Builders of small robot arms need a strain wave gearbox for one joint, between their own servo motor and the next arm link. They order from a component supplier's online catalogue, a few at a time. Few of them can set a bearing or adjust a tooth mesh, so the unit must arrive ready to bolt in and survive parcel transport. A joint that rattles or leaks grease comes back as a return.

The joint works indoors, in dry or damp air, in any attitude. The builder closes the motor side with an adapter; the output side must hold its own grease. The output must carry the arm without another bearing.

| Need | Target or limit |
|---|---|
| Volume | 6,000 a year |
| Reduction | 50 to 1 |
| Output torque | 38 N m rated, 182 N m momentary |
| Motor | 400 W, 1.27 N m at 3,000 rpm |
| Output load, radial or axial | 440 N running, 1,320 N momentary |
| Tilting moment | 313 N m momentary |
| Backlash | 30 arcseconds at most |
| Outside diameter | 120 mm at most |
| Length | 58 mm at most |
| Mass | 1.7 kg at most |
| Factory cost | 130 euros at most |

Interfaces that are already fixed:

- Robot frame: bore Ø86 H7, ten M5 bolts on Ø96.
- Motor adapter: bore Ø67 H7, ten M5 bolts on the same circle, sealed by an 80 × 2 O-ring.
- Motor shaft: Ø14 with a 5 mm key, held endwise by the motor.
- Arm link: closed flange with a Ø20 centring pin and eight M8 screws on Ø42.

**Design reasoning**

**1. What the loads ask**

At 38 N m the input needs 38 / 50 = 0.76 N m before losses. The motor gives 1.27 N m, so the gear must be at least 60% efficient. The hardest case for the output bearing is 1,320 N radial with 313 N m of tilt.

**2. A cup, with its floor toward the load**

The flexible gear can be a cup bolted at its centre or a hat with an outward brim. A hat frees the middle for cables, which nobody asks for. With a 10 mm wide diaphragm outside a Ø60 wall, its clamping ring would start at Ø80. A 6 mm wide ring of screws then reaches Ø92, and the frame bore is Ø86. The cup wins. It is 34 long, with its Ø40 boss bolted to the output flange.

**3. Teeth sized from a standard bearing**

A catalogue flexible bearing of 45 × 60 costs less than a special one, so the cup's bore is Ø60.

- Ratio 50 with two teeth of difference gives 100 teeth on the cup and 102 in the housing, at module 0.6.
- A profile shift of 2.15 puts the tooth roots at Ø61.08, leaving a 0.54 rim over the bore.
- The cup's tips are Ø62.66 and the housing's Ø62.7, so the round cup slides through at assembly.
- The wave generator lifts the cup 0.5 over the balls, for 0.48 of engagement. The cup flares, so its mouth moves 0.62.
- The flare would jam straight teeth at the mouth. The cup's flanks therefore fall away by 0.45° on both sides of a 3 mm full-width band near the balls.

A stub involute on the cup can be hobbed. The housing gets the nearly straight 24° flank that this tooth sweeps out.

**4. Thin where it bends, thick enough for the shock**

- Bending at the mouth, before the notch of the tooth roots: 210,000 × 0.27 × 3 × 0.62 / 30.3² = 115 MPa.
- Shock shear is highest where the diaphragm is 0.22 thick, at Ø52: 2 × 182,000 / (π × 52² × 0.22) = 195 MPa.
- The 0.35 barrel wall sees 91 MPa by the same formula.

These repeat or combine with bending, so the cup is 42CrMo4 at 40 HRC, with ground walls, and is tumbled in steel shot.

**5. A solid wave generator**

Sliding shoes would rub at π × 0.060 × 50 = 9.4 m/s, so the oval runs on balls. A slider coupling between shaft and cam would forgive a badly centred motor, but it adds parts, play and cost. The cost aim decides for one solid cam, keyed to the shaft. Its ellipse is 46.04 × 43.98. A thin plate keeps the ball cage from walking toward the cup's floor.

The keyed bore doesn't hold the cam endwise, so an M3 set screw opposite the key grips the shaft. It sits in the hub's end toward the cup, because the adapter surrounds the other end. The builder tightens it with the adapter on the motor, before the motor goes to the unit. At 0.8 N m it presses with 0.8 / (0.2 × 0.003) = 1.3 kN. With friction of 0.15 at its point and on the far side of the bore, it holds 2 × 0.15 × 1.3 = 0.4 kN. By the usual rule for these gears, the end thrust at the momentary torque is about 2 × 182 / 0.063 × 0.07 × tan 30° = 230 N. The motor's bearings have to take this too, so builders must check their rating.

**6. One row of crossed rollers**

Two 7 mm ball bearings side by side need 14 mm, against 7.1 mm for a crossed roller track. They would take the unit from 52 to about 59 mm, over the limit.

- The bearing has 32 rollers of Ø5 × 4.8 on Ø62, with a PA6 spacer between each two.
- Static equivalent load: 1,320 + 2 × 313 / 0.062 = 11.4 kN. I estimate the static rating at about 20 kN, still to be tested.
- The inner ring is also the output flange, which saves a joint.
- The outer ring is split through its vee, so that rollers and spacers can be laid in.

All three rings are 16MnCr5: hard raceways over a tough core.

**7. Joints that must not slip or open**

- **Cup to output:** eight M6 screws at 17 N m give about 17 / (0.2 × 0.006) = 14 kN each. With friction of 0.15 at a 15 mm radius, they hold 8 × 14,000 × 0.15 × 0.015 = 252 N m, against 182. Two dowels share a shock. A clamp ring spreads the screws' force over the boss.
- **Bearing to housing:** the tilt pulls 4 × 313 / (16 × 0.077) = 1.0 kN on the worst of sixteen M3 screws. Each is preloaded to about 3.3 kN.

**8. A steel housing, gear included**

An aluminium housing with a steel gear ring would be lighter, but adds a joint that carries 182 N m. The steel unit is within the mass limit, so the teeth are cut straight into the housing. Its Ø107 flange leaves 2.75 mm of metal outside the bolt holes.

**9. Keeping the grease in**

A 58 × 68 × 4 lip seal closes the output gap. A 68 × 1 O-ring seals the bearing to the housing. A 53 × 1 O-ring surrounds all holes in the output face. The motor flange has a groove for the adapter's O-ring.

**Making, at 6,000 a year**

- **Housing, 42CrMo4:** turned from tube already tempered to 30 HRC, then broached, so no later heat moves the teeth. The Ø66 cavity lets the broach run out.
- **Cup:** forged, turned, drilled, hobbed, hardened, ground and tumbled. The volume pays for the dies.
- **Output ring and outer ring halves:** turned and drilled soft, tapped too except for the seal half, then case-hardened and ground.
- **Cam, 42CrMo4:** turned from tempered bar, keyway broached, hub cross-drilled and tapped, bore and ellipse milled in one holding.
- **Clamp ring, C45:** turned and drilled.
- **Cage stop, DC01:** blanked from 1 mm strip.
- **Spacers, PA6:** moulded, conditioned in damp air, gauged and sorted.
- **Bought:** flexible bearing, rollers, lip seal, O-rings, dowels, class 12.9 screws and the cam's set screw.

There are no cables or hoses in the unit.

**Assembly**

1. Lay the output ring in the gear half of the outer ring. Load greased rollers and spacers, and check the slack.
2. Close the track with the seal half inside a centring sleeve. Fit four M3 × 8 screws and the lip seal.
3. Degrease seat and boss. Fit dowels, cup, clamp ring and eight M6 × 16 screws through the open mouth.
4. Put the O-ring on the housing, pass the housing over the round cup, and fit sixteen M3 × 16 screws from the output side.
5. Press the flexible bearing on the cam and screw on the cage stop. Start the set screw in the hub, clear of the bore.
6. Enter the wave generator last, turning it slowly. Lay in the output O-ring.

For service, the wave generator draws out toward the motor. Cup, housing and wave generator are replaced as a matched set.

**Check against the brief**

- **Volume:** to be tested; the processes suit it, but the capacity isn't confirmed.
- **Reduction:** met, 100 / 2 = 50.
- **Rated torque with this motor at 3,000 rpm:** to be tested for efficiency and heat.
- **Momentary torque:** to be tested. The cup's shear and the screws' grip are worked out above, but not tooth skipping or the diaphragm's shear and bending together. Those two need sums before release.
- **Output loads and tilt:** to be tested; 11.4 kN against an estimated 20 kN. The bearing's life at 440 N running isn't worked out yet.
- **Backlash:** to be tested on every set. Matching to 0.003 mm gives 0.003 / 31.3 rad, or 20 arcseconds.
- **Diameter:** met, 107 mm against 120.
- **Length:** met, 52 mm against 58; the free output O-ring stands 0.2 mm proud.
- **Mass:** met, about 1.5 kg against 1.7.
- **Interfaces:** met, with pilots Ø86 and Ø67 h7, ten plain and ten M5 holes on Ø96, a keyed Ø14 H7 bore, and Ø20 H7 with eight M8 on Ø42. The arm's pin may enter 11 mm at most, up to the clamp ring. Its M8 screws may enter 12 mm at most and need sealant, since their holes go through.
- **Grease on the output side, in any attitude:** to be tested. The outer ring's halves close metal to metal, without a seal (if they weep, one must be added), and the centre bore is closed only by the arm link's flange.
- **Damp air:** to be tested. The outside is bright steel, protected only by oil. If it rusts, it needs a coating.
- **Ready to bolt in:** partly met. The bearing is set and the teeth are matched, but the builder must draw the wave generator out, fix it to the motor shaft and enter it again with the motor, turning it slowly. The teeth can then catch off centre, a tooth ahead on one side; whether builders avoid this is still to be tested. The hub's free end goes 14.2 mm out from the adapter's face, the shaft has to reach at least 13 mm out, and the set screw is tightened at 0.8 N m with threadlocker. Its grip against the gear's end thrust is still to be tested. This refitting stays open: buyers have to agree to it, or the cam's fixing must change.
- **Parcel transport:** to be tested. Until the unit is fitted, the motor side and the output's centre bore and M8 holes are open and the wave generator is loose, so the unit needs two push-on caps, which aren't in the model yet. One is to cover the output end. The other is to cover the motor pilot, with a peg that holds the wave generator by the bore.
- **Cost:** not costed; the 130 euro limit stays open until all pieces and the assembly are priced. The catalogue bearing, solid cam, one-piece housing and stamped stop serve it; matching and sorting work against it.

Still open:

- The solid cam passes any run-out of the motor shaft into the mesh. The catalogue must state a limit, not yet worked out.
- The load sharing of this tooth form is unproven, as is the fatigue gain from tumbling in shot. Tooth loads and root fatigue have to be calculated, then proved by endurance runs.
- The gear can be driven backward, so a joint under gravity needs a motor brake. Builders must be asked whether theirs has one.

design.py (build123d, millimetres) builds the pieces and their assembly, and ends with product, the parts list, where each made piece names the folder of its shop programs. Its other words: bodies: what moves as one, the first standing still; joins: how the copies of a body hold; joints: a tree, each at 0 in the pose drawn; flexible: thin and springy; couples: gears, screws, belts and cables; followers: pushed along until they touch; order: each copy with the way it comes from, and how far; show: about six seconds of the product at work; stands: false if it is held, hung or bolted down; mounted: what a wall, door or bench holds; hosted: borne by the machine named in part_of; planet: wheels on a carrier; bends: pressed aside as the other moves; part_of: the larger machine; carries: the load of its use; yearly: how many are made in a year; spec: the ratings, loads, sizes and flows of such a product; tools: tool points with their payload.

FILE: design.py
"""Housed cup-type strain wave reducer, size 25, 50 to 1: the gearbox of a robot's joint."""

import math

from build123d import *


# Every piece is built about its own z axis, with +z toward the motor.
# Heights along the unit's axis, from the output face
LENGTH = 52
MOTOR_FACE = 46
HOUSING_AT = 18.5  # joint between output bearing and housing
SPLIT_AT = 11.5  # joint between the outer ring's halves, and the rollers' plane
BODY_END = 4.5
STEP_END = 2.5
CUP_AT = 15

EDGE = 0.5  # chamfers on outer edges
LEAD = 0.3  # chamfers on pilots and bores
CORNER = 0.4  # radius in turned corners
SLIP = 0.02  # a pilot is so much smaller than its bore
GRIP = 0.01  # the cam's mean diameter is so much larger than its bearing's bore: its girth is that of an m5 seat, which leaves the thin rings some play

# Gearing. The housing is held: the output turns back by two of the cup's teeth for each turn of the input.
CUP_TEETH = 100
RING_TEETH = CUP_TEETH + 2
RATIO = CUP_TEETH / (RING_TEETH - CUP_TEETH)
MODULE = 0.6
PRESSURE_ANGLE = 20
SHIFT = 2.15  # lifts the teeth clear of the cup's bore, which has the size of their reference circle
THINNING = 0.1  # the cup's teeth are hobbed so much thinner than standard
LIFT = 0.5  # over the balls, the cam raises the cup's rim so far on its long axis, and lets it fall as far on the short one
MOUTH_LIFT = 0.62  # the cup flares from its floor, so its mouth moves further than that, and the rear of its teeth only 0.36
TOOTH_WIDTH = 13
RING_TIP_D = 62.7
CUP_TIP_D = RING_TIP_D - 2 * SLIP  # the cup passes through the housing's teeth while it is round; the cam then lifts it 0.48 into them over the balls, and 0.6 at the mouth
CUP_ROOT_D, CUP_ROOT_R = MODULE * (CUP_TEETH - 2.5 + 2 * SHIFT), 0.2  # the housing's tips stay 0.19 above this root, and off its fillets
TOOTH_CLEARANCE = 0.1
RING_ROOT_D, RING_ROOT_R = CUP_TIP_D + 2 * (MOUTH_LIFT + TOOTH_CLEARANCE), 0.15
# Lead crowning: the cup's teeth are at their full thickness only over the balls. Toward both ends their flanks fall away by a little more than the flare brings them closer
CROWN_AT, CROWN_W, CROWN_LEAN = 7, 3, 0.45  # middle of the full part from the mouth, its width, and degrees of each flank beyond it: 0.043 a flank at the mouth
RELIEF_D, RELIEF_FROM, RELIEF_TO = 62, 10, 14  # the tips taper to this size between these distances from the mouth, so that their rear ends enter the gaps
# The housing's flanks are those that the cup's teeth sweep out over the balls, where they bear from 3 to 30 degrees off the long axis
RING_FLANK = 24  # degrees
RING_GAP = 1.174  # between these flanks on the tip circle. Cup, housing and wave generator are measured, and matched as a set to a backlash of 0.003 at most: 20 seconds of arc
TIP_RELIEF, TIP_RELIEF_H = 0.08, 0.25  # an arc takes so much off each flank at the housing's tips, over this height: teeth enter 0.05 apart, and 0.03 under the shock torque

# Housing
FLANGE_D, FLANGE_T = 107, 10
FLANGE_PCD, FLANGE_HOLES = 96, 10  # ten plain and ten tapped, in turn
FLANGE_HOLE_D, FLANGE_THREAD = 5.5, 5  # M5 clearance and M5
MOTOR_PILOT_D, MOTOR_PILOT_L = 67, 3  # h7, centres the motor adapter
UNDERCUT_D, UNDERCUT_L = 66.6, 1.2  # relief at that pilot's root
FRAME_PILOT_D, FRAME_PILOT_L = 86, 5.5  # h7, centres the unit in the robot
BODY_D = 85
MOTOR_GROOVE = (79.4, 84.8, 1.5)  # inner and outer diameter, depth: for the O-ring 80 x 2 that is fitted with the motor adapter
CAVITY_D = 66
SPIGOT_D, SPIGOT_L = 71, 2.3
GLAND_D, GLAND_H = 68.1, 0.8  # rebate for the O-ring 68 x 1
FLANGE_TOP = MOTOR_FACE - HOUSING_AT
FLANGE_BACK = FLANGE_TOP - FLANGE_T
HOUSING_TOP = FLANGE_TOP + MOTOR_PILOT_L

# Crossed roller bearing
ROLLERS, ROLLER_D, ROLLER_L = 32, 5, 4.8
ROLLER_PCD = 62
VEE = ROLLER_D / math.sqrt(2)  # from the rollers' circle to each corner of their square track. It has no play: the rollers' size class is picked from the rings as measured, for a light preload
RACE_GAP = 1  # between inner and outer ring
VEE_RELIEF = 0.5  # the wheel runs out here, at the inner corner of the track
SPACER_D, SPACER_T, SPACER_WAIST, SPACER_HOLE_D = 4, 2.4, 1.03, 1.4  # the waist's middle class: thick and thin ones are mixed to leave 0.4 to 0.6 of slack round the whole track, less than one hollow is deep
HOLLOW_D = ROLLER_D + 0.1  # the rollers bear in the bottom of the spacers' hollows
HOLLOW_ANGLE = 45  # from the spacer's gate, on +x, to its hollows: however it lies, the vestige points into a corner of the track, clear of the raceways
STEP_D = 73
RECESS_DEPTH = 2.5  # takes the housing's spigot
WITNESS_AT, WITNESS_R, WITNESS_DEPTH = 15, 0.5, 0.15  # fine turned line that marks the gear half
SEAL_D, SEAL_OD, SEAL_W = 58, 68, 4
SEAL_OVER, LIP_UNDER = 0.25, 0.6  # as sold, its rubber case is so much larger than the bore, and its lip smaller than the shaft
SEAL_SEAT = 4.3  # depth of its bore in the outer ring
SEAL_LAND = 7.2  # length of its land on the output ring
RING_PCD, HOUSING_SCREWS, RING_SCREWS = 77, 16, 4  # evenly spaced; every fifth is short, and only joins the outer ring's halves
RING_THREAD, RING_HOLE_D = 3, 3.4  # M3
HEAD_SINK_D, HEAD_SINK = 6, 3.2
HOUSING_THREAD_L, HOUSING_DRILL_L = 7, 9

# Lengths of the socket cap screws, and the O-rings' bores and cord. All of these are of class 12.9 and set with threadlocker: M6 at 17 N m, M3 at 2, M2.5 at 1
HOUSING_SCREW_L, RING_SCREW_L, CUP_SCREW_L, STOP_SCREW_L = 16, 8, 16, 5
HOUSING_O_RING, OUTPUT_O_RING, CORD = 68, 53, 1

# Output flange
OUTPUT_H = 16
OUTPUT_BORE = 20  # H7, centres the load
OUTPUT_PCD, OUTPUT_HOLES, OUTPUT_THREAD = 42, 8, 8  # M8, for 12 of screw at most, set with sealant
OUTPUT_GROOVE = (53.1, 55.9, 0.8)  # inner and outer diameter, depth: for the O-ring 53 x 1, which rings all holes of this face against the load's closed flange
OUTPUT_RECESS_D = 53

# Flexspline and its clamp ring
CUP_L = 34
CUP_BORE = 60
CUP_WALL, CUP_CORNER = 0.35, 1.5
DIAPHRAGM_ROOT, DIAPHRAGM, DIAPHRAGM_THIN_D = 0.4, 0.22, 52  # it thins from the boss to this diameter, so that it follows the flare with 170 MPa
MOUTH_LEAD, MOUTH_LEAD_L = 0.25, 1  # with the outer ring's chamfer, this cone takes in the wave generator's long axis and springs the round mouth oval
TOOTH_RUNOUT = 3
BOSS_D, BOSS_T, BOSS_FILLET = 40, 3, 1.2
CUP_PCD, CUP_SCREWS, CUP_THREAD, CUP_HOLE_D = 30, 8, 6, 6.5  # M6
CUP_SCREW_ANGLE = 180 / CUP_SCREWS
DOWEL_PCD, DOWELS, DOWEL_D, DOWEL_L = 26, 2, 3, 10  # ISO 8734, tight in both output ring and cup, so that they share a shock with the screws' grip; the clamp ring shuts them in
DOWEL_AT, DOWEL_VENT_D, DOWEL_M6 = 7.8, 2.5, 0.008
CLAMP_T, CLAMP_PILOT_L, CLAMP_BORE, CLAMP_ROUND = 3, 7, 15, 1

# Wave generator; its long axis is x, and the keyway points to +y
CAM_L = 20.2
CAM_D = 45  # mean diameter of the ellipse
CAM_BORE, KEY_W, KEY_OVER = 14, 5, 16.3  # H7, with a keyway to DIN 6885
HUB_D = 24
SHAFT_THREAD, SHAFT_SCREW_L, SHAFT_SCREW_AT = 3, 4, 2.7  # M3 set screw opposite the keyway, between the hub's free end and the cage stop: at 0.8 N m it holds the cam endwise on the motor's shaft
COLLAR_D, COLLAR_AT, SEAT_AT = 48, 6.4, 8
CAM_LEAD, CAM_LEAD_ANGLE = 0.6, 30  # lead-in for the bearing: even on the long axis it begins inside the bore of the round ring
CAM_RECESS_D, CAM_RECESS = 40, 1.8
CAM_PCD, CAM_HOLES, CAM_HOLE_D, CAM_HOLE_ANGLE = 31, 6, 5.5, 37.5
STOP_SCREWS, STOP_THREAD = 3, 2.5  # M2.5
STOP_SCREW_ANGLE = CAM_HOLE_ANGLE + 180 / CAM_HOLES
STOP_D, STOP_T, STOP_BORE, STOP_HOLE_D, STOP_VENT_D = 54, 1, 24.2, 2.9, 4.5
CAM_AT = LENGTH - CAM_L

# Flexible ball bearing 45 x 60, of the kind with a narrow inner ring
BALLS, BALL_D = 23, 5.5
BALL_PCD = 52.7
INNER_RACE_W, OUTER_RACE_W, RACE_T = 6.5, 9, 1.3
INNER_RACE_EDGE, OUTER_RACE_EDGE = 0.3, 0.5  # chamfers of the bore and of the outside
GROOVE_R, BALL_PLAY = 0.515 * BALL_D, 0.01  # as sold, between a ball and each groove
CAM_LIFT = LIFT + 2 * BALL_PLAY - GRIP / 2  # on its long axis the cam also takes up the play that its fit leaves
BALL_LIFT = (CAM_LIFT + LIFT) / 2
CAGE_T, CAGE_BACK, CAGE_FRONT, POCKET_D = 3.4, 4.5, 1.8, 6
CAM_FACE = SEAT_AT + INNER_RACE_W
BALLS_AT = CAM_AT + SEAT_AT + INNER_RACE_W / 2

LONG_AXIS = 35 * 360 / RING_TEETH  # on the middle of one of the housing's tooth gaps
FIRST_BALL = 1

TAP_DRILL = {2.5: 2.05, 3: 2.5, 5: 4.2, 6: 5, 8: 6.8}
PITCH = {2.5: 0.45, 3: 0.5, 5: 0.8, 6: 1, 8: 1.25}
DRILL_POINT = 140
MOUTH = 0.8  # a hole's mouth is chamfered so much wider than the hole

# Half sections of the turned pieces, corner by corner: (diameter, z), and the chamfer or fillet there
HOUSING = [
    (CAVITY_D, -SPIGOT_L, chamfer, LEAD),
    (GLAND_D, -SPIGOT_L),
    (GLAND_D, GLAND_H - RECESS_DEPTH, fillet, CORNER),
    (SPIGOT_D - SLIP, GLAND_H - RECESS_DEPTH, chamfer, LEAD),
    (SPIGOT_D - SLIP, 0, fillet, CORNER),
    (BODY_D, 0, chamfer, EDGE),
    (BODY_D, FLANGE_BACK - FRAME_PILOT_L - 1),
    (FRAME_PILOT_D, FLANGE_BACK - FRAME_PILOT_L),
    (FRAME_PILOT_D, FLANGE_BACK, fillet, CORNER),
    (FLANGE_D, FLANGE_BACK, chamfer, EDGE),
    (FLANGE_D, FLANGE_TOP, chamfer, EDGE),
    (UNDERCUT_D, FLANGE_TOP, fillet, CORNER),
    (UNDERCUT_D, FLANGE_TOP + UNDERCUT_L / 2),
    (MOTOR_PILOT_D, FLANGE_TOP + UNDERCUT_L),
    (MOTOR_PILOT_D, HOUSING_TOP, chamfer, LEAD),
    (RING_TIP_D, HOUSING_TOP, chamfer, LEAD),
    (RING_TIP_D, HOUSING_TOP - TOOTH_WIDTH),
    (CAVITY_D, HOUSING_TOP - TOOTH_WIDTH - (CAVITY_D - RING_TIP_D) / 2, fillet, 1),
]
SEAL_HALF = [
    (SEAL_OD, STEP_END - SPLIT_AT, chamfer, LEAD),
    (STEP_D, STEP_END - SPLIT_AT, chamfer, LEAD),
    (STEP_D, BODY_END - SPLIT_AT, fillet, CORNER),
    (BODY_D, BODY_END - SPLIT_AT, chamfer, LEAD),
    (BODY_D, 0, chamfer, EDGE),
    (ROLLER_PCD + 2 * VEE, 0),
    (ROLLER_PCD + RACE_GAP, RACE_GAP / 2 - VEE),
    (ROLLER_PCD + RACE_GAP, STEP_END + SEAL_SEAT - SPLIT_AT, chamfer, LEAD),
    (SEAL_OD, STEP_END + SEAL_SEAT - SPLIT_AT, fillet, CORNER),
]
GEAR_HALF = [
    (ROLLER_PCD + 2 * VEE, 0),
    (BODY_D, 0, chamfer, EDGE),
    (BODY_D, HOUSING_AT - SPLIT_AT, chamfer, EDGE),
    (SPIGOT_D, HOUSING_AT - SPLIT_AT, chamfer, EDGE),
    (SPIGOT_D, HOUSING_AT - SPLIT_AT - RECESS_DEPTH, fillet, CORNER),
    (ROLLER_PCD + RACE_GAP, HOUSING_AT - SPLIT_AT - RECESS_DEPTH, chamfer, LEAD),
    (ROLLER_PCD + RACE_GAP, VEE - RACE_GAP / 2),
]
OUTPUT_RING = [
    (OUTPUT_BORE, 0, chamfer, EDGE),
    (SEAL_D - 0.8, 0),
    (SEAL_D, 1.2),  # lead-in for the seal's lip
    (SEAL_D, SEAL_LAND, fillet, CORNER),
    (ROLLER_PCD - RACE_GAP, SEAL_LAND, chamfer, LEAD),
    (ROLLER_PCD - RACE_GAP, SPLIT_AT - VEE + RACE_GAP / 2),
    (ROLLER_PCD - 2 * (VEE - VEE_RELIEF), SPLIT_AT - VEE_RELIEF),
    (ROLLER_PCD - 2 * VEE, SPLIT_AT - VEE_RELIEF),
    (ROLLER_PCD - 2 * VEE, SPLIT_AT + VEE_RELIEF),
    (ROLLER_PCD - 2 * (VEE - VEE_RELIEF), SPLIT_AT + VEE_RELIEF),
    (ROLLER_PCD - RACE_GAP, SPLIT_AT + VEE - RACE_GAP / 2),
    (ROLLER_PCD - RACE_GAP, OUTPUT_H, chamfer, LEAD),
    (OUTPUT_RECESS_D + 2 * (OUTPUT_H - CUP_AT), OUTPUT_H),
    (OUTPUT_RECESS_D, CUP_AT, fillet, CORNER),
    (OUTPUT_BORE, CUP_AT, chamfer, EDGE),
]
CUP = [
    (OUTPUT_BORE, 0, chamfer, LEAD),
    (BOSS_D, 0, chamfer, LEAD),
    (BOSS_D, BOSS_T - DIAPHRAGM_ROOT, fillet, BOSS_FILLET),
    (DIAPHRAGM_THIN_D, BOSS_T - DIAPHRAGM, fillet, 20),
    (CUP_BORE + 2 * CUP_WALL, BOSS_T - DIAPHRAGM, fillet, CUP_CORNER + CUP_WALL),
    (CUP_BORE + 2 * CUP_WALL, CUP_L - TOOTH_WIDTH - TOOTH_RUNOUT, fillet, 5),
    (RELIEF_D, CUP_L - RELIEF_TO),
    (CUP_TIP_D, CUP_L - RELIEF_FROM),
    (CUP_TIP_D, CUP_L, chamfer, LEAD),
    (CUP_BORE + 2 * MOUTH_LEAD, CUP_L),
    (CUP_BORE, CUP_L - MOUTH_LEAD_L),
    (CUP_BORE, BOSS_T, fillet, CUP_CORNER),
    (OUTPUT_BORE, BOSS_T, chamfer, EDGE),
]
CLAMP_RING = [
    (CLAMP_BORE, -CLAMP_PILOT_L, chamfer, LEAD),
    (OUTPUT_BORE - SLIP, -CLAMP_PILOT_L, chamfer, EDGE),
    (OUTPUT_BORE - SLIP, 0, fillet, CORNER),
    (BOSS_D + 2 * LEAD, 0, fillet, CLAMP_ROUND),  # keeps the diaphragm off a sharp edge
    (BOSS_D + 2 * LEAD, CLAMP_T, chamfer, LEAD),
    (CLAMP_BORE, CLAMP_T, chamfer, LEAD),
]
CAM = [
    (CAM_BORE, 0, chamfer, LEAD),
    (HUB_D, 0, chamfer, LEAD),
    (HUB_D, COLLAR_AT, fillet, 0.2),
    (COLLAR_D, COLLAR_AT, chamfer, LEAD),
    (COLLAR_D, CAM_FACE),
    (HUB_D, CAM_FACE),
    (HUB_D, CAM_L, chamfer, 0.2),
    (CAM_BORE, CAM_L, chamfer, 0.2),
]


def half_section(corners):
    with BuildSketch(Plane.XZ) as section:
        Polygon(*[(d / 2, z) for d, z, *_ in corners], align=None)
        for d, z, finish, size in sorted((c for c in corners if len(c) == 4), key=lambda c: c[3]):
            finish(section.vertices().sort_by_distance((d / 2, z, 0))[0], size)
    return section.sketch


def polar(r, degrees):
    return r * math.cos(math.radians(degrees)), r * math.sin(math.radians(degrees))


def bolt_circle(pcd, count, first=0):
    return [polar(pcd / 2, first + 360 * k / count) for k in range(count)]


def through_hole(d, length, mouth=MOUTH):
    """A hole from z = 0 up, chamfered at both ends, to be cut from a piece."""
    c = mouth / 2
    with BuildPart() as hole:
        with BuildSketch(Plane.XZ):
            Polygon((0, 0), (d / 2 + c, 0), (d / 2, c), (d / 2, length - c), (d / 2 + c, length), (0, length), align=None)
        revolve(axis=Axis.Z)
    return hole.part


def blind_thread(d, length, drilled):
    """A tapped hole from z = 0 up, with its chamfer and the drill's point, to be cut from a piece."""
    r, core, c = d / 2, TAP_DRILL[d] / 2, MOUTH / 4
    with BuildPart() as hole:
        with BuildSketch(Plane.XZ):
            Polygon((0, 0), (r + c, 0), (r, c), (r, length), (core, length), (core, drilled), (0, drilled + core / math.tan(math.radians(DRILL_POINT / 2))), align=None)
        revolve(axis=Axis.Z)
    return hole.part


def places(points, z):
    return [(x, y, z) for x, y in points]


PLAIN_HOLES = bolt_circle(FLANGE_PCD, FLANGE_HOLES, 90)
TAPPED_HOLES = bolt_circle(FLANGE_PCD, FLANGE_HOLES, 90 + 180 / FLANGE_HOLES)
RING_HOLES = bolt_circle(RING_PCD, HOUSING_SCREWS + RING_SCREWS)
RING_SCREW_HOLES = RING_HOLES[::len(RING_HOLES) // RING_SCREWS]
HOUSING_SCREW_HOLES = [hole for hole in RING_HOLES if hole not in RING_SCREW_HOLES]
LOAD_HOLES = bolt_circle(OUTPUT_PCD, OUTPUT_HOLES)
CUP_SCREW_HOLES = bolt_circle(CUP_PCD, CUP_SCREWS, CUP_SCREW_ANGLE)
DOWEL_HOLES = bolt_circle(DOWEL_PCD, DOWELS)
GREASE_HOLES = bolt_circle(CAM_PCD, CAM_HOLES, CAM_HOLE_ANGLE)
STOP_SCREW_HOLES = bolt_circle(CAM_PCD, STOP_SCREWS, STOP_SCREW_ANGLE)


def ring_flank(r):
    """Degrees from the middle of one of the housing's tooth gaps to its flank, at radius r."""
    depth = r - RING_TIP_D / 2
    relief = TIP_RELIEF * max(1 - depth / TIP_RELIEF_H, 0) ** 2
    return math.degrees((RING_GAP / 2 - depth * math.tan(math.radians(RING_FLANK)) + relief) / r)


def cup_flank(r, from_mouth):
    """Degrees from the middle of one of the cup's teeth to its involute flank, at radius r and that far from the mouth."""
    alpha, pitch_d = math.radians(PRESSURE_ANGLE), MODULE * CUP_TEETH
    here = math.acos(pitch_d / 2 * math.cos(alpha) / r)
    crowning = 2 * max(abs(from_mouth - CROWN_AT) - CROWN_W / 2, 0) * math.tan(math.radians(CROWN_LEAN))
    thickness = MODULE * (math.pi / 2 + 2 * SHIFT * math.tan(alpha)) - THINNING - crowning
    return math.degrees(thickness / pitch_d + (math.tan(alpha) - alpha) - (math.tan(here) - here))


def ring_section():
    """The room inside the circular spline's teeth; a gap lies on +x."""
    tip, root = RING_TIP_D / 2, RING_ROOT_D / 2
    radii = [tip, tip + TIP_RELIEF_H / 2, tip + TIP_RELIEF_H, root]
    with BuildSketch() as gap:
        with BuildLine():
            left, right = ([polar(r, side * ring_flank(r)) for r in radii] for side in (1, -1))
            ThreePointArc(*left[:3])
            ThreePointArc(*right[:3])
            Polyline(*left[2:], *right[:1:-1])
            Line(left[0], right[0])
        make_face()
        fillet(gap.vertices().sort_by(Axis.X)[-2:], RING_ROOT_R)
    with BuildSketch() as section:
        Circle(tip)
        with PolarLocations(0, RING_TEETH):
            add(gap.sketch)
    return section.sketch


def cup_gap(from_mouth):
    """The section of the gap between two of the cup's teeth, that far from the mouth."""
    radii = [CUP_ROOT_D / 2, (CUP_ROOT_D + CUP_TIP_D) / 4, CUP_TIP_D / 2 + TOOTH_CLEARANCE]
    with BuildSketch(Plane.XY.offset(CUP_L - from_mouth)) as gap:
        with BuildLine():
            left, right = ([polar(r, side * (180 / CUP_TEETH - cup_flank(r, from_mouth))) for r in radii] for side in (1, -1))
            ThreePointArc(*left)
            ThreePointArc(*right)
            Line(left[0], right[0])
            Line(left[-1], right[-1])
        make_face()
        fillet(gap.vertices().sort_by(Axis.X)[:2], CUP_ROOT_R)
    return gap.sketch


def make_housing():
    with BuildPart() as housing:
        revolve(half_section(HOUSING), axis=Axis.Z)
        # O-ring groove
        inner, outer, depth = MOTOR_GROOVE
        with BuildSketch(Plane.XY.offset(FLANGE_TOP)):
            Circle(outer / 2)
            Circle(inner / 2, mode=Mode.SUBTRACT)
        extrude(amount=-depth, mode=Mode.SUBTRACT)
        # mounting holes, and the threads for the output bearing
        with Locations(places(PLAIN_HOLES, FLANGE_BACK)):
            add(through_hole(FLANGE_HOLE_D, FLANGE_T), mode=Mode.SUBTRACT)
        with Locations(places(TAPPED_HOLES, FLANGE_BACK)):
            add(through_hole(FLANGE_THREAD, FLANGE_T), mode=Mode.SUBTRACT)
        with Locations(HOUSING_SCREW_HOLES):
            add(blind_thread(RING_THREAD, HOUSING_THREAD_L, HOUSING_DRILL_L), mode=Mode.SUBTRACT)
        # circular spline
        extrude(ring_section(), amount=HOUSING_TOP, mode=Mode.SUBTRACT)
    return housing.part


def make_seal_half():
    with BuildPart() as ring:
        revolve(half_section(SEAL_HALF), axis=Axis.Z)
        with Locations(RING_HOLES):
            Hole(RING_HOLE_D / 2)
        with BuildSketch(Plane.XY.offset(BODY_END + HEAD_SINK - SPLIT_AT)):
            with Locations(RING_HOLES):
                Circle(HEAD_SINK_D / 2)
        extrude(amount=-SPLIT_AT, mode=Mode.SUBTRACT)
    return ring.part


def make_gear_half():
    with BuildPart() as ring:
        revolve(half_section(GEAR_HALF), axis=Axis.Z)
        with Locations((0, 0, WITNESS_AT - SPLIT_AT)):
            Torus(BODY_D / 2 + WITNESS_R - WITNESS_DEPTH, WITNESS_R, mode=Mode.SUBTRACT)
        with Locations(HOUSING_SCREW_HOLES):
            Hole(RING_HOLE_D / 2)
        with Locations(RING_SCREW_HOLES):
            Hole(RING_THREAD / 2)
    return ring.part


def make_output_ring():
    with BuildPart() as ring:
        revolve(half_section(OUTPUT_RING), axis=Axis.Z)
        inner, outer, depth = OUTPUT_GROOVE
        with BuildSketch():
            Circle(outer / 2)
            Circle(inner / 2, mode=Mode.SUBTRACT)
        extrude(amount=depth, mode=Mode.SUBTRACT)
        with Locations(LOAD_HOLES):
            add(through_hole(OUTPUT_THREAD, CUP_AT), mode=Mode.SUBTRACT)
        with Locations(CUP_SCREW_HOLES):
            add(through_hole(CUP_THREAD, CUP_AT), mode=Mode.SUBTRACT)
        # dowel seats, with a shoulder and a vent
        with Locations(DOWEL_HOLES):
            add(through_hole(DOWEL_VENT_D, CUP_AT, MOUTH / 2), mode=Mode.SUBTRACT)
        with Locations(places(DOWEL_HOLES, CUP_AT)):
            CounterSinkHole(DOWEL_D / 2, DOWEL_D / 2 + MOUTH / 4, CUP_AT - DOWEL_AT, counter_sink_angle=90)
    return ring.part


def make_flexspline():
    """A thin cup with teeth round its mouth; a tooth lies on +x."""
    # In the unit the wave generator springs its mouth oval. It is turned and hobbed round, and drawn so, with the wave generator LIFT into its wall
    with BuildPart() as gap:
        loft([cup_gap(from_mouth) for from_mouth in (0, CROWN_AT - CROWN_W / 2, CROWN_AT + CROWN_W / 2, TOOTH_WIDTH + TOOTH_RUNOUT)], ruled=True)
    with BuildPart() as cup:
        revolve(half_section(CUP), axis=Axis.Z)
        with PolarLocations(0, CUP_TEETH, 180 / CUP_TEETH):
            add(gap.part, mode=Mode.SUBTRACT)
        with Locations(CUP_SCREW_HOLES):
            Hole(CUP_HOLE_D / 2)
        with Locations(Plane.XY.rotated((180, 0, 0))), Locations(DOWEL_HOLES):
            CounterSinkHole(DOWEL_D / 2, DOWEL_D / 2 + LEAD, BOSS_T, counter_sink_angle=90)
    return cup.part


def make_clamp_ring():
    with BuildPart() as ring:
        revolve(half_section(CLAMP_RING), axis=Axis.Z)
        with Locations(CUP_SCREW_HOLES):
            Hole(CUP_HOLE_D / 2)
    return ring.part


def oval(d, lift):
    """The half axes of the ellipse into which the cam bends a circle of diameter d."""
    return d / 2 + lift, d / 2 - lift


def make_cam():
    with BuildPart() as cam:
        revolve(half_section(CAM), axis=Axis.Z)
        # elliptical seat, with a lead-in for the bearing
        with BuildSketch(Plane.XY.offset(SEAT_AT)):
            Circle(COLLAR_D)
            Ellipse(*oval(CAM_D + GRIP, CAM_LIFT), mode=Mode.SUBTRACT)
        extrude(amount=INNER_RACE_W, mode=Mode.SUBTRACT)
        rim = cam.faces().filter_by(Plane.XY).sort_by_distance((CAM_D / 2 - 1, 0, CAM_FACE))[0]
        chamfer(rim.edges().filter_by(GeomType.ELLIPSE), CAM_LEAD, CAM_LEAD / math.tan(math.radians(CAM_LEAD_ANGLE)), reference=rim)
        # recess round the hub
        with BuildSketch(Plane.XY.offset(CAM_FACE)):
            Circle(CAM_RECESS_D / 2)
            Circle(HUB_D / 2, mode=Mode.SUBTRACT)
        extrude(amount=-CAM_RECESS, mode=Mode.SUBTRACT)
        fillet(cam.edges().filter_by_position(Axis.Z, CAM_FACE - CAM_RECESS - 0.01, CAM_FACE - CAM_RECESS + 0.01), EDGE)
        chamfer(cam.edges().filter_by_position(Axis.Z, CAM_FACE - 0.01, CAM_FACE + 0.01).filter_by(GeomType.CIRCLE), LEAD)
        with Locations(places(GREASE_HOLES, CAM_FACE - CAM_RECESS)):
            CounterSinkHole(CAM_HOLE_D / 2, CAM_HOLE_D / 2 + MOUTH / 4, counter_sink_angle=90)
        with Locations(places(STOP_SCREW_HOLES, COLLAR_AT)):
            add(through_hole(STOP_THREAD, CAM_FACE - CAM_RECESS - COLLAR_AT, MOUTH / 4), mode=Mode.SUBTRACT)
        # keyway
        with BuildSketch():
            Rectangle(KEY_W, KEY_OVER - CAM_BORE / 2, align=(Align.CENTER, Align.MIN))
        extrude(amount=CAM_L, mode=Mode.SUBTRACT)
        # thread for the set screw, from the bore out through the hub
        with Locations(Location((0, 0, SHAFT_SCREW_AT), (90, 0, 0))):
            Cylinder(SHAFT_THREAD / 2, HUB_D, align=(Align.CENTER, Align.CENTER, Align.MIN), mode=Mode.SUBTRACT)
    return cam.part


def make_cage_stop():
    with BuildPart() as plate:
        with BuildSketch():
            Circle(STOP_D / 2)
            Circle(STOP_BORE / 2, mode=Mode.SUBTRACT)
            with Locations(GREASE_HOLES):
                Circle(STOP_VENT_D / 2, mode=Mode.SUBTRACT)
            with Locations(STOP_SCREW_HOLES):
                Circle(STOP_HOLE_D / 2, mode=Mode.SUBTRACT)
        extrude(amount=STOP_T)
    return plate.part


def make_roller_spacer():
    """A disc with a hollow in each face, crosswise, and a hole that holds grease."""
    with BuildPart() as spacer:
        Cylinder(SPACER_D / 2, SPACER_T)
        for side, across in ((1, (90, 0, 0)), (-1, (0, 90, 0))):
            with Locations(Location((0, 0, side * (SPACER_WAIST + HOLLOW_D) / 2), HOLLOW_ANGLE)):
                Cylinder(HOLLOW_D / 2, ROLLER_D, rotation=across, mode=Mode.SUBTRACT)
        Hole(SPACER_HOLE_D / 2)
    return spacer.part


# Bought parts


def race(inside_d, lift, width, groove_side, edge):
    """One ring of the flexible bearing as it sits on the cam, about the balls' plane."""
    with BuildPart() as ring:
        with BuildSketch():
            Ellipse(*oval(inside_d + 2 * RACE_T, lift))
            Ellipse(*oval(inside_d, lift), mode=Mode.SUBTRACT)
        extrude(amount=width / 2, both=True)
        chamfer(ring.edges().filter_by(GeomType.ELLIPSE).group_by(SortBy.LENGTH)[-(groove_side > 0)], edge)
        with BuildLine() as track:
            EllipticalCenterArc((0, 0), *oval(BALL_PCD - 2 * groove_side * (GROOVE_R - BALL_D / 2 - BALL_PLAY), lift), start_angle=0, arc_size=360)
        with BuildSketch(Plane.XZ):
            with Locations((track.line @ 0)):
                Circle(GROOVE_R)
        sweep(path=track.line, is_frenet=True, mode=Mode.SUBTRACT)
    return ring.part


def make_inner_race():
    return race(CAM_D, CAM_LIFT, INNER_RACE_W, -1, INNER_RACE_EDGE)


def make_outer_race():
    return race(CUP_BORE - 2 * RACE_T, LIFT, OUTER_RACE_W, 1, OUTER_RACE_EDGE)


def make_ball_cage():
    """A crown: its back lies toward the cup's floor, and its fingers reach between the balls."""
    with BuildPart() as cage:
        with BuildSketch(Plane.XY.offset(-CAGE_BACK)):
            Circle((BALL_PCD + CAGE_T) / 2)
            Circle((BALL_PCD - CAGE_T) / 2, mode=Mode.SUBTRACT)
        extrude(amount=CAGE_BACK + CAGE_FRONT)
        with PolarLocations(BALL_PCD / 2, BALLS):
            Sphere(POCKET_D / 2, mode=Mode.SUBTRACT)
    return cage.part


def make_ball():
    with BuildPart() as ball:
        Sphere(BALL_D / 2)
    return ball.part


def make_roller():
    with BuildPart() as roller:
        Cylinder(ROLLER_D / 2, ROLLER_L)
        chamfer(roller.edges().filter_by(GeomType.CIRCLE), 0.2)
    return roller.part


def make_lip_seal():
    """The air side lies on z = 0; case and lip are drawn at their free sizes."""
    r, h, w = SEAL_D / 2, (SEAL_OD + SEAL_OVER - SEAL_D) / 2, SEAL_W
    case = [(0.93, 0), (1, 0.1), (1, 0.9), (0.93, 1), (0.76, 1), (0.72, 0.95), (0.72, 0.28)]
    lip = [(0.3, 0.28), (0.25, 0.42), (0.3, 0.56), (0.3, 0.76), (0.36, 0.8), (0.36, 0.88), (0.3, 0.95), (0.23, 0.95), (-LIP_UNDER / 2 / w, 0.72), (0.205, 0.28), (0.22, 0)]
    with BuildPart() as seal:
        with BuildSketch(Plane.XZ):
            Polygon(*[(r + a * h, b * w) for a, b in case], *[(r + a * w, b * w) for a, b in lip], align=None)
            with Locations((r + 0.34 * w, 0.66 * w)):
                Circle(0.07 * w)  # garter spring
        revolve(axis=Axis.Z)
    return seal.part


def make_o_ring(bore):
    with BuildPart() as ring:
        Torus((bore + CORD) / 2, CORD / 2)
    return ring.part


def make_dowel():
    with BuildPart() as pin:
        Cylinder((DOWEL_D + DOWEL_M6) / 2, DOWEL_L, align=(Align.CENTER, Align.CENTER, Align.MIN))
        chamfer(pin.edges().filter_by(GeomType.CIRCLE), 0.15)
    return pin.part


def make_cap_screw(d, length):
    """ISO 4762: the head stands on z = 0."""
    head, key = {2.5: (4.5, 2), 3: (5.5, 2.5), 6: (10, 5)}[d]
    with BuildPart() as screw:
        revolve(half_section([(0, -length), (d, -length, chamfer, d / 10), (d, 0), (head, 0), (head, d, chamfer, d / 12), (0, d)]), axis=Axis.Z)
        with BuildSketch(Plane.XY.offset(d)):
            RegularPolygon(key / 2, 6, major_radius=False)
        extrude(amount=-0.55 * d, mode=Mode.SUBTRACT)
    return screw.part


def make_shaft_screw():
    """ISO 4029: the cup point stands on z = 0."""
    d, length = SHAFT_THREAD, SHAFT_SCREW_L
    with BuildPart() as screw:
        revolve(half_section([(0, 0.4), (1.4, 0), (d, 0.8), (d, length, chamfer, 0.3), (0, length)]), axis=Axis.Z)
        with BuildSketch(Plane.XY.offset(length)):
            RegularPolygon(0.75, 6, major_radius=False)
        extrude(amount=-1.5, mode=Mode.SUBTRACT)
    return screw.part


# The unit's axis lies level, with the motor side toward -y
UNIT = Location((0, MOTOR_FACE, FLANGE_D / 2), (90, 0, 0))
FLIP = Rot(180, 0, 0)


def at(height, angle=0, xy=(0, 0)):
    return UNIT * Pos(0, 0, height) * Rot(0, 0, angle) * Pos(*xy)


def on_track(k):
    """Place k of the rollers' circle: x points outward, y along the track."""
    return at(SPLIT_AT, 360 * k / ROLLERS) * Pos(ROLLER_PCD / 2, 0)


def roller_place(k):
    """The rollers lean at 45 degrees, each across its neighbours."""
    return on_track(k) * Rot(0, 45 + 90 * (k % 2), 0)


def spacer_place(k):
    """Between rollers k and k + 1, with a hollow along each. It nests where their axes pass closest: a little inside their circle, and askew."""
    half_pitch = 180 / ROLLERS
    inward = ROLLER_PCD / 2 * (1 - math.cos(math.radians(half_pitch)) ** 3)
    return on_track(k + 0.5) * Pos(-inward, 0) * Rot(half_pitch * (-1) ** k, 0, 0) * Rot(0, 45 + 90 * (k % 2), 0) * Rot(-90, 0, 90 - HOLLOW_ANGLE)


def ball_angle(k):
    """The cage spaces the balls evenly."""
    return FIRST_BALL + 360 * k / BALLS


def ball_radius(k):
    """The cam sets how far out each ball lies."""
    (a, b), (cos, sin) = oval(BALL_PCD, BALL_LIFT), polar(1, ball_angle(k) - LONG_AXIS)
    return a * b / math.hypot(b * cos, a * sin)


def ball_place(k):
    return at(BALLS_AT, ball_angle(k), (ball_radius(k), 0))


if __name__ == "__main__":
    roller, spacer, ball, dowel = make_roller(), make_roller_spacer(), make_ball(), make_dowel()
    housing_screw, ring_screw = make_cap_screw(RING_THREAD, HOUSING_SCREW_L), make_cap_screw(RING_THREAD, RING_SCREW_L)
    cup_screw, stop_screw = make_cap_screw(CUP_THREAD, CUP_SCREW_L), make_cap_screw(STOP_THREAD, STOP_SCREW_L)
    assembly = Compound(children=[
        at(HOUSING_AT) * make_housing(),  # Housing-1
        at(SPLIT_AT) * make_gear_half(),  # Outer ring gear half-1
        at(SPLIT_AT) * make_seal_half(),  # Outer ring seal half-1
        *[at(BODY_END + HEAD_SINK, 0, xy) * FLIP * housing_screw for xy in HOUSING_SCREW_HOLES],  # Housing screw
        *[at(BODY_END + HEAD_SINK, 0, xy) * FLIP * ring_screw for xy in RING_SCREW_HOLES],  # Ring screw
        at(HOUSING_AT - RECESS_DEPTH + GLAND_H / 2) * make_o_ring(HOUSING_O_RING),  # Housing O-ring-1
        at(STEP_END + SEAL_SEAT - SEAL_W) * make_lip_seal(),  # Lip seal-1
        *[roller_place(k) * roller for k in range(ROLLERS)],  # Roller
        *[spacer_place(k) * spacer for k in range(ROLLERS)],  # Roller spacer
        at(0, LONG_AXIS) * make_output_ring(),  # Output ring-1
        at(OUTPUT_GROOVE[2] - CORD / 2) * make_o_ring(OUTPUT_O_RING),  # Output O-ring-1
        *[at(DOWEL_AT, LONG_AXIS, xy) * dowel for xy in DOWEL_HOLES],  # Dowel
        at(CUP_AT, LONG_AXIS) * make_flexspline(),  # Flexspline-1
        at(CUP_AT + BOSS_T, LONG_AXIS) * make_clamp_ring(),  # Clamp ring-1
        *[at(CUP_AT + BOSS_T + CLAMP_T, LONG_AXIS, xy) * cup_screw for xy in CUP_SCREW_HOLES],  # Cup screw
        at(CAM_AT, LONG_AXIS) * make_cam(),  # Cam-1
        at(CAM_AT + SHAFT_SCREW_AT, LONG_AXIS, (0, -CAM_BORE / 2)) * Rot(90, 0, 0) * make_shaft_screw(),  # Shaft screw-1
        at(CAM_AT + COLLAR_AT - STOP_T, LONG_AXIS) * make_cage_stop(),  # Cage stop-1
        *[at(CAM_AT + COLLAR_AT - STOP_T, LONG_AXIS, xy) * FLIP * stop_screw for xy in STOP_SCREW_HOLES],  # Stop screw
        at(BALLS_AT, LONG_AXIS) * make_inner_race(),  # Flexible bearing inner ring-1
        at(BALLS_AT, LONG_AXIS) * make_outer_race(),  # Flexible bearing outer ring-1
        at(BALLS_AT, FIRST_BALL) * make_ball_cage(),  # Flexible bearing cage-1
        *[ball_place(k) * ball for k in range(BALLS)],  # Flexible bearing ball
    ])


def copies(name, count):
    return [f"{name}-{k + 1}" for k in range(count)]


def way(place, *move):
    """A move in the axes of a place, as the product sees it."""
    return list((place * Pos(*move)).position - place.position)


def roller_steps():
    """With the seal half off, the track is open outward and toward the output. Every other roller goes in sideways and takes a spacer on each side; the rest slide in endwise between these."""
    steps = []
    for k in range(0, ROLLERS, 2):
        steps.append({"put": [f"Roller-{k + 1}"], "path": [way(on_track(k), 4, 0, -4), way(UNIT, 0, 0, -12)]})
        for side in (-1, 1):
            place = on_track(k + side / 2)
            steps.append({"put": [f"Roller spacer-{(k + min(side, 0)) % ROLLERS + 1}"], "path": [way(place, 0, side * 1.2, 0), way(place, 4, 0, -4), way(UNIT, 0, 0, -12)]})
    return steps + [{"put": [f"Roller-{k + 1}"], "path": [way(on_track(k), 4, 0, -4), way(UNIT, 0, 0, -12)]} for k in range(1, ROLLERS, 2)]


AXIS = {"at": [0, 0, FLANGE_D / 2], "axis": [0, -1, 0]}
MOTOR_SIDE, OUTPUT_SIDE = [0, -1, 0], [0, 1, 0]
FLEXIBLE_BEARING = f"flexible ball bearing for size 25 strain wave gears, {CAM_D} x {CUP_BORE}, outer ring {OUTER_RACE_W} and inner ring {INNER_RACE_W} wide, radial play {4 * BALL_PLAY}"
# Turns of the balls' cage for a turn of the input; of the roller set, and of each roller in it, for a turn of the output
CAGE_RATIO = ((BALL_PCD - BALL_D) - (BALL_PCD + BALL_D) / RATIO) / (2 * BALL_PCD)
ROLLER_SET_RATIO = (ROLLER_PCD - ROLLER_D / math.sqrt(2)) / (2 * ROLLER_PCD)
ROLLER_SPIN = -ROLLER_SET_RATIO * (ROLLER_PCD + ROLLER_D / math.sqrt(2)) / ROLLER_D
RATED_TORQUE, SHOCK_TORQUE = 38, 182  # N m at the output
MOTOR_TORQUE = 1.27  # N m: the 400 W servo motor that has a 14 mm shaft
RUNNING_LOAD, SHOCK_LOAD = 440, 1320  # N on the output bearing, radial or axial
SHOCK_MOMENT = 313  # N m that tilt it
OUTPUT_FACE = list(UNIT.position)
OVERHANG = list(at(SPLIT_AT - 1000 * SHOCK_MOMENT / SHOCK_LOAD).position)

product = {
    "name": "Strain wave reducer, size 25, 50 to 1",
    "yearly": 6000,  # of this size and ratio
    "part_of": "robot joint with its servo motor",
    "stands": False,
    "mounted": ["Housing-1"],
    # Teeth, balls and rollers run in lithium grease, and the outside is oiled. The grease is no piece
    "pieces": {
        "Housing": {"folder": "housing", "material": "alloy steel 42CrMo4", "finish": "bright steel"},
        "Outer ring gear half": {"folder": "gear_half", "material": "case-hardening steel 16MnCr5", "finish": "bright steel"},
        "Outer ring seal half": {"folder": "seal_half", "material": "case-hardening steel 16MnCr5", "finish": "bright steel"},
        "Output ring": {"folder": "output_ring", "material": "case-hardening steel 16MnCr5", "finish": "bright steel"},
        "Roller spacer": {"folder": "roller_spacer", "material": "PA6", "finish": "white plastic"},
        "Flexspline": {"folder": "flexspline", "material": "alloy steel 42CrMo4", "finish": "bright steel", "flexible": True},
        "Clamp ring": {"folder": "clamp_ring", "material": "steel C45", "finish": "bright steel"},
        "Cam": {"folder": "cam", "material": "alloy steel 42CrMo4", "finish": "bright steel"},
        "Cage stop": {"folder": "cage_stop", "material": "steel DC01", "finish": "blackened steel"},
        "Flexible bearing inner ring": {"bought": FLEXIBLE_BEARING, "material": "bearing steel", "finish": "bright steel"},
        "Flexible bearing outer ring": {"bought": FLEXIBLE_BEARING, "material": "bearing steel", "finish": "bright steel"},
        "Flexible bearing ball": {"bought": FLEXIBLE_BEARING, "material": "bearing steel", "finish": "polished steel"},
        "Flexible bearing cage": {"bought": FLEXIBLE_BEARING, "material": "PA6-GF30", "finish": "#5a3620 plastic"},
        "Roller": {"bought": "cylindrical bearing roller 5 x 4.8, 60 HRC", "material": "bearing steel", "finish": "ground steel"},
        "Lip seal": {"bought": "rotary shaft seal 58 x 68 x 4, type A, nbr", "material": "rubber NBR", "finish": "black rubber", "grams": 6},
        "Housing O-ring": {"bought": f"ORING {HOUSING_O_RING}x{CORD}"},
        "Output O-ring": {"bought": f"ORING {OUTPUT_O_RING}x{CORD}"},
        "Dowel": {"bought": "hardened dowel pin 3 m6 x 10, steel, ISO 8734", "material": "hardened steel, 60 HRC", "finish": "ground steel"},
        "Housing screw": {"bought": f"ISO4762 M{RING_THREAD}x{HOUSING_SCREW_L}"},
        "Ring screw": {"bought": f"ISO4762 M{RING_THREAD}x{RING_SCREW_L}"},
        "Cup screw": {"bought": f"ISO4762 M{CUP_THREAD}x{CUP_SCREW_L}"},
        "Stop screw": {"bought": f"ISO4762 M{STOP_THREAD}x{STOP_SCREW_L}"},
        "Shaft screw": {"bought": f"socket set screw M{SHAFT_THREAD} x {SHAFT_SCREW_L} with cup point, steel 45H, ISO 4029", "material": "hardened steel, 45 HRC", "finish": "blackened steel"},
    },
    "bodies": {
        "housing": ["Housing-1"],
        "output": ["Output ring-1", "Output O-ring-1", "Flexspline-1", "Clamp ring-1", *copies("Dowel", DOWELS), *copies("Cup screw", CUP_SCREWS)],
        "wave generator": ["Cam-1", "Shaft screw-1", "Cage stop-1", "Flexible bearing inner ring-1", "Flexible bearing outer ring-1", *copies("Stop screw", STOP_SCREWS)],
        "ball cage": ["Flexible bearing cage-1"],
        **{f"ball {k + 1}": [f"Flexible bearing ball-{k + 1}"] for k in range(BALLS)},
        "roller set": copies("Roller spacer", ROLLERS),
        **{f"roller {k + 1}": [f"Roller-{k + 1}"] for k in range(ROLLERS)},
    },
    "joins": [
        ["Lip seal-1", "Outer ring seal half-1", "press"],
        ["Output O-ring-1", "Output ring-1", "press"],  # only stretched into its groove, where grease keeps it until the load is bolted on
        ["Flexible bearing inner ring-1", "Cam-1", "press"],
        ["Shaft screw-1", "Cam-1", "press"],  # held by its thread, and drawn as it grips the motor's shaft
        *[[dowel, piece, "press"] for dowel in copies("Dowel", DOWELS) for piece in ("Output ring-1", "Flexspline-1")],
    ],
    "joints": [
        {"name": "input", "type": "hinge", "on": "housing", "moves": "wave generator", **AXIS, "hosted": True},  # the motor's shaft and bearings carry the cam
        {"name": "output", "type": "hinge", "on": "housing", "moves": "output", **AXIS},
        {"name": "balls", "type": "hinge", "on": "housing", "moves": "ball cage", **AXIS},
        *[{"name": f"ball {k + 1}", "type": "slide", "on": "ball cage", "moves": f"ball {k + 1}", "at": list(ball_place(k).position), "axis": way(ball_place(k), 1, 0, 0),
           "range": [BALL_PCD / 2 + end - ball_radius(k) for end in (-BALL_LIFT, BALL_LIFT)]} for k in range(BALLS)],
        {"name": "rollers", "type": "hinge", "on": "housing", "moves": "roller set", **AXIS},
        *[{"name": f"roller {k + 1}", "type": "hinge", "on": "roller set", "moves": f"roller {k + 1}", "at": list(roller_place(k).position), "axis": way(roller_place(k), 0, 0, 1)}
          for k in range(ROLLERS)],
    ],
    "couples": [
        {"follows": "output", "drive": "input", "ratio": -1 / RATIO, "between": ["Flexspline-1", "Flexible bearing outer ring-1"]},  # the wave generator has no teeth: it rolls the cup's 100 round in the housing's 102
        {"follows": "balls", "drive": "input", "ratio": CAGE_RATIO, "between": ["Flexible bearing ball-1", "Flexible bearing inner ring-1"], "friction": True, "planet": True},
        {"follows": "rollers", "drive": "output", "ratio": ROLLER_SET_RATIO, "between": ["Roller-1", "Outer ring seal half-1"], "friction": True, "planet": True},
        *[{"follows": f"roller {k + 1}", "drive": "output", "ratio": ROLLER_SPIN * (-1) ** k, "between": [f"Roller-{k + 1}", "Output ring-1"], "friction": True, "planet": True}
          for k in range(ROLLERS)],
    ],
    # Each ball rises and falls in its pocket as the wave passes, held to the inner ring by the outer one. Its own spin isn't listed
    "followers": [{"joint": f"ball {k + 1}", "between": [f"Flexible bearing ball-{k + 1}", "Flexible bearing inner ring-1"], "toward": -1} for k in range(BALLS)],
    # The wave generator bends the cup: out into the housing's teeth on the long axis, and in, clear of them, on the short one
    "bends": [["Flexspline-1", "Flexible bearing outer ring-1"]],
    "order": [
        # The bearing is built and tested aside, on a nest: a plug in the gear half's recess, with a pin in the output ring's bore, holds both rings level and concentric.
        # A sleeve round both halves' ground outsides, and the preloaded rollers, centre the halves while they are screwed together; their ground faces close dry
        {"group": "output bearing", "steps": [
            {"put": ["Outer ring gear half-1"]},
            {"put": ["Output ring-1"], "from": OUTPUT_SIDE, "travel": 20},
            *roller_steps(),  # the spacers' classes are picked for each bearing, and its slack is tried with a feeler gauge before it is closed
            {"put": ["Outer ring seal half-1"], "from": OUTPUT_SIDE, "travel": 20},
            {"put": copies("Ring screw", RING_SCREWS), "from": OUTPUT_SIDE, "travel": 20},
            {"put": ["Lip seal-1"], "from": OUTPUT_SIDE, "travel": 15},
        ]},
        {"put": ["@output bearing"]},
        {"put": copies("Dowel", DOWELS), "from": MOTOR_SIDE, "travel": 20},
        {"put": ["Flexspline-1"], "from": MOTOR_SIDE, "travel": 20},  # boss and seat are degreased: they carry the torque by friction
        {"put": ["Clamp ring-1"], "from": MOTOR_SIDE, "travel": 45},
        {"put": copies("Cup screw", CUP_SCREWS), "from": MOTOR_SIDE, "travel": 50},
        {"group": "housing with its seal", "steps": [{"put": ["Housing-1"]}, {"put": ["Housing O-ring-1"], "from": OUTPUT_SIDE, "travel": 10}]},
        {"put": ["@housing with its seal"], "from": MOTOR_SIDE, "travel": 40},
        {"put": copies("Housing screw", HOUSING_SCREWS), "from": OUTPUT_SIDE, "travel": 30},
        {"group": "wave generator", "steps": [
            {"put": ["Cam-1"]},
            {"put": ["Flexible bearing inner ring-1", "Flexible bearing outer ring-1", "Flexible bearing cage-1", *copies("Flexible bearing ball", BALLS)], "from": MOTOR_SIDE, "travel": 20},
            {"put": ["Cage stop-1"], "from": OUTPUT_SIDE, "travel": 15},
            {"put": copies("Stop screw", STOP_SCREWS), "from": OUTPUT_SIDE, "travel": 15},
            {"put": ["Shaft screw-1"], "path": [way(at(CAM_AT, LONG_AXIS), 0, -25, 0)]},  # only started: the builder tightens it on the motor's shaft
        ]},
        {"put": ["@wave generator"], "from": MOTOR_SIDE, "travel": 25},  # turned slowly as it enters, and held by the shipping cap's peg until the builder draws it out to fix it to the motor's shaft
        {"put": ["Output O-ring-1"], "from": OUTPUT_SIDE, "travel": 10},
    ],
    "show": [{"move": {"input": turned}, "seconds": seconds, "steady": True} for turned, seconds in ((360, 2), (360 + 180 * RATIO, 4))],
    "tools": [{"on": "Output ring-1", "at": OUTPUT_FACE, "payload_kg": round(RUNNING_LOAD / 9.81)}],
    "carries": [{"on": ["Output ring-1"], "newtons": RUNNING_LOAD}],
    "spec": {
        "size": [FLANGE_D, LENGTH, FLANGE_D],
        "grams": 1500,
        "mates": [["Housing-1", f"PCD {FLANGE_PCD}"], ["Housing-1", f"M{FLANGE_THREAD}"], ["Output ring-1", f"PCD {OUTPUT_PCD}"], ["Output ring-1", f"M{OUTPUT_THREAD}"]],
        "work": [{"drive": "input", "by": "motor", "out": "output", "travel": 360 / RATIO, "newtons": 1000 * RATED_TORQUE, "rated": 1000 * MOTOR_TORQUE}],
        "loads": [
            {"joint": "output", "newton_metres": SHOCK_TORQUE},
            {"on": "Output ring-1", "newtons": SHOCK_LOAD, "way": [0, 0, -1], "at": OVERHANG},
            {"on": "Output ring-1", "newtons": SHOCK_LOAD, "way": OUTPUT_SIDE, "at": OUTPUT_FACE},
        ],
    },
}
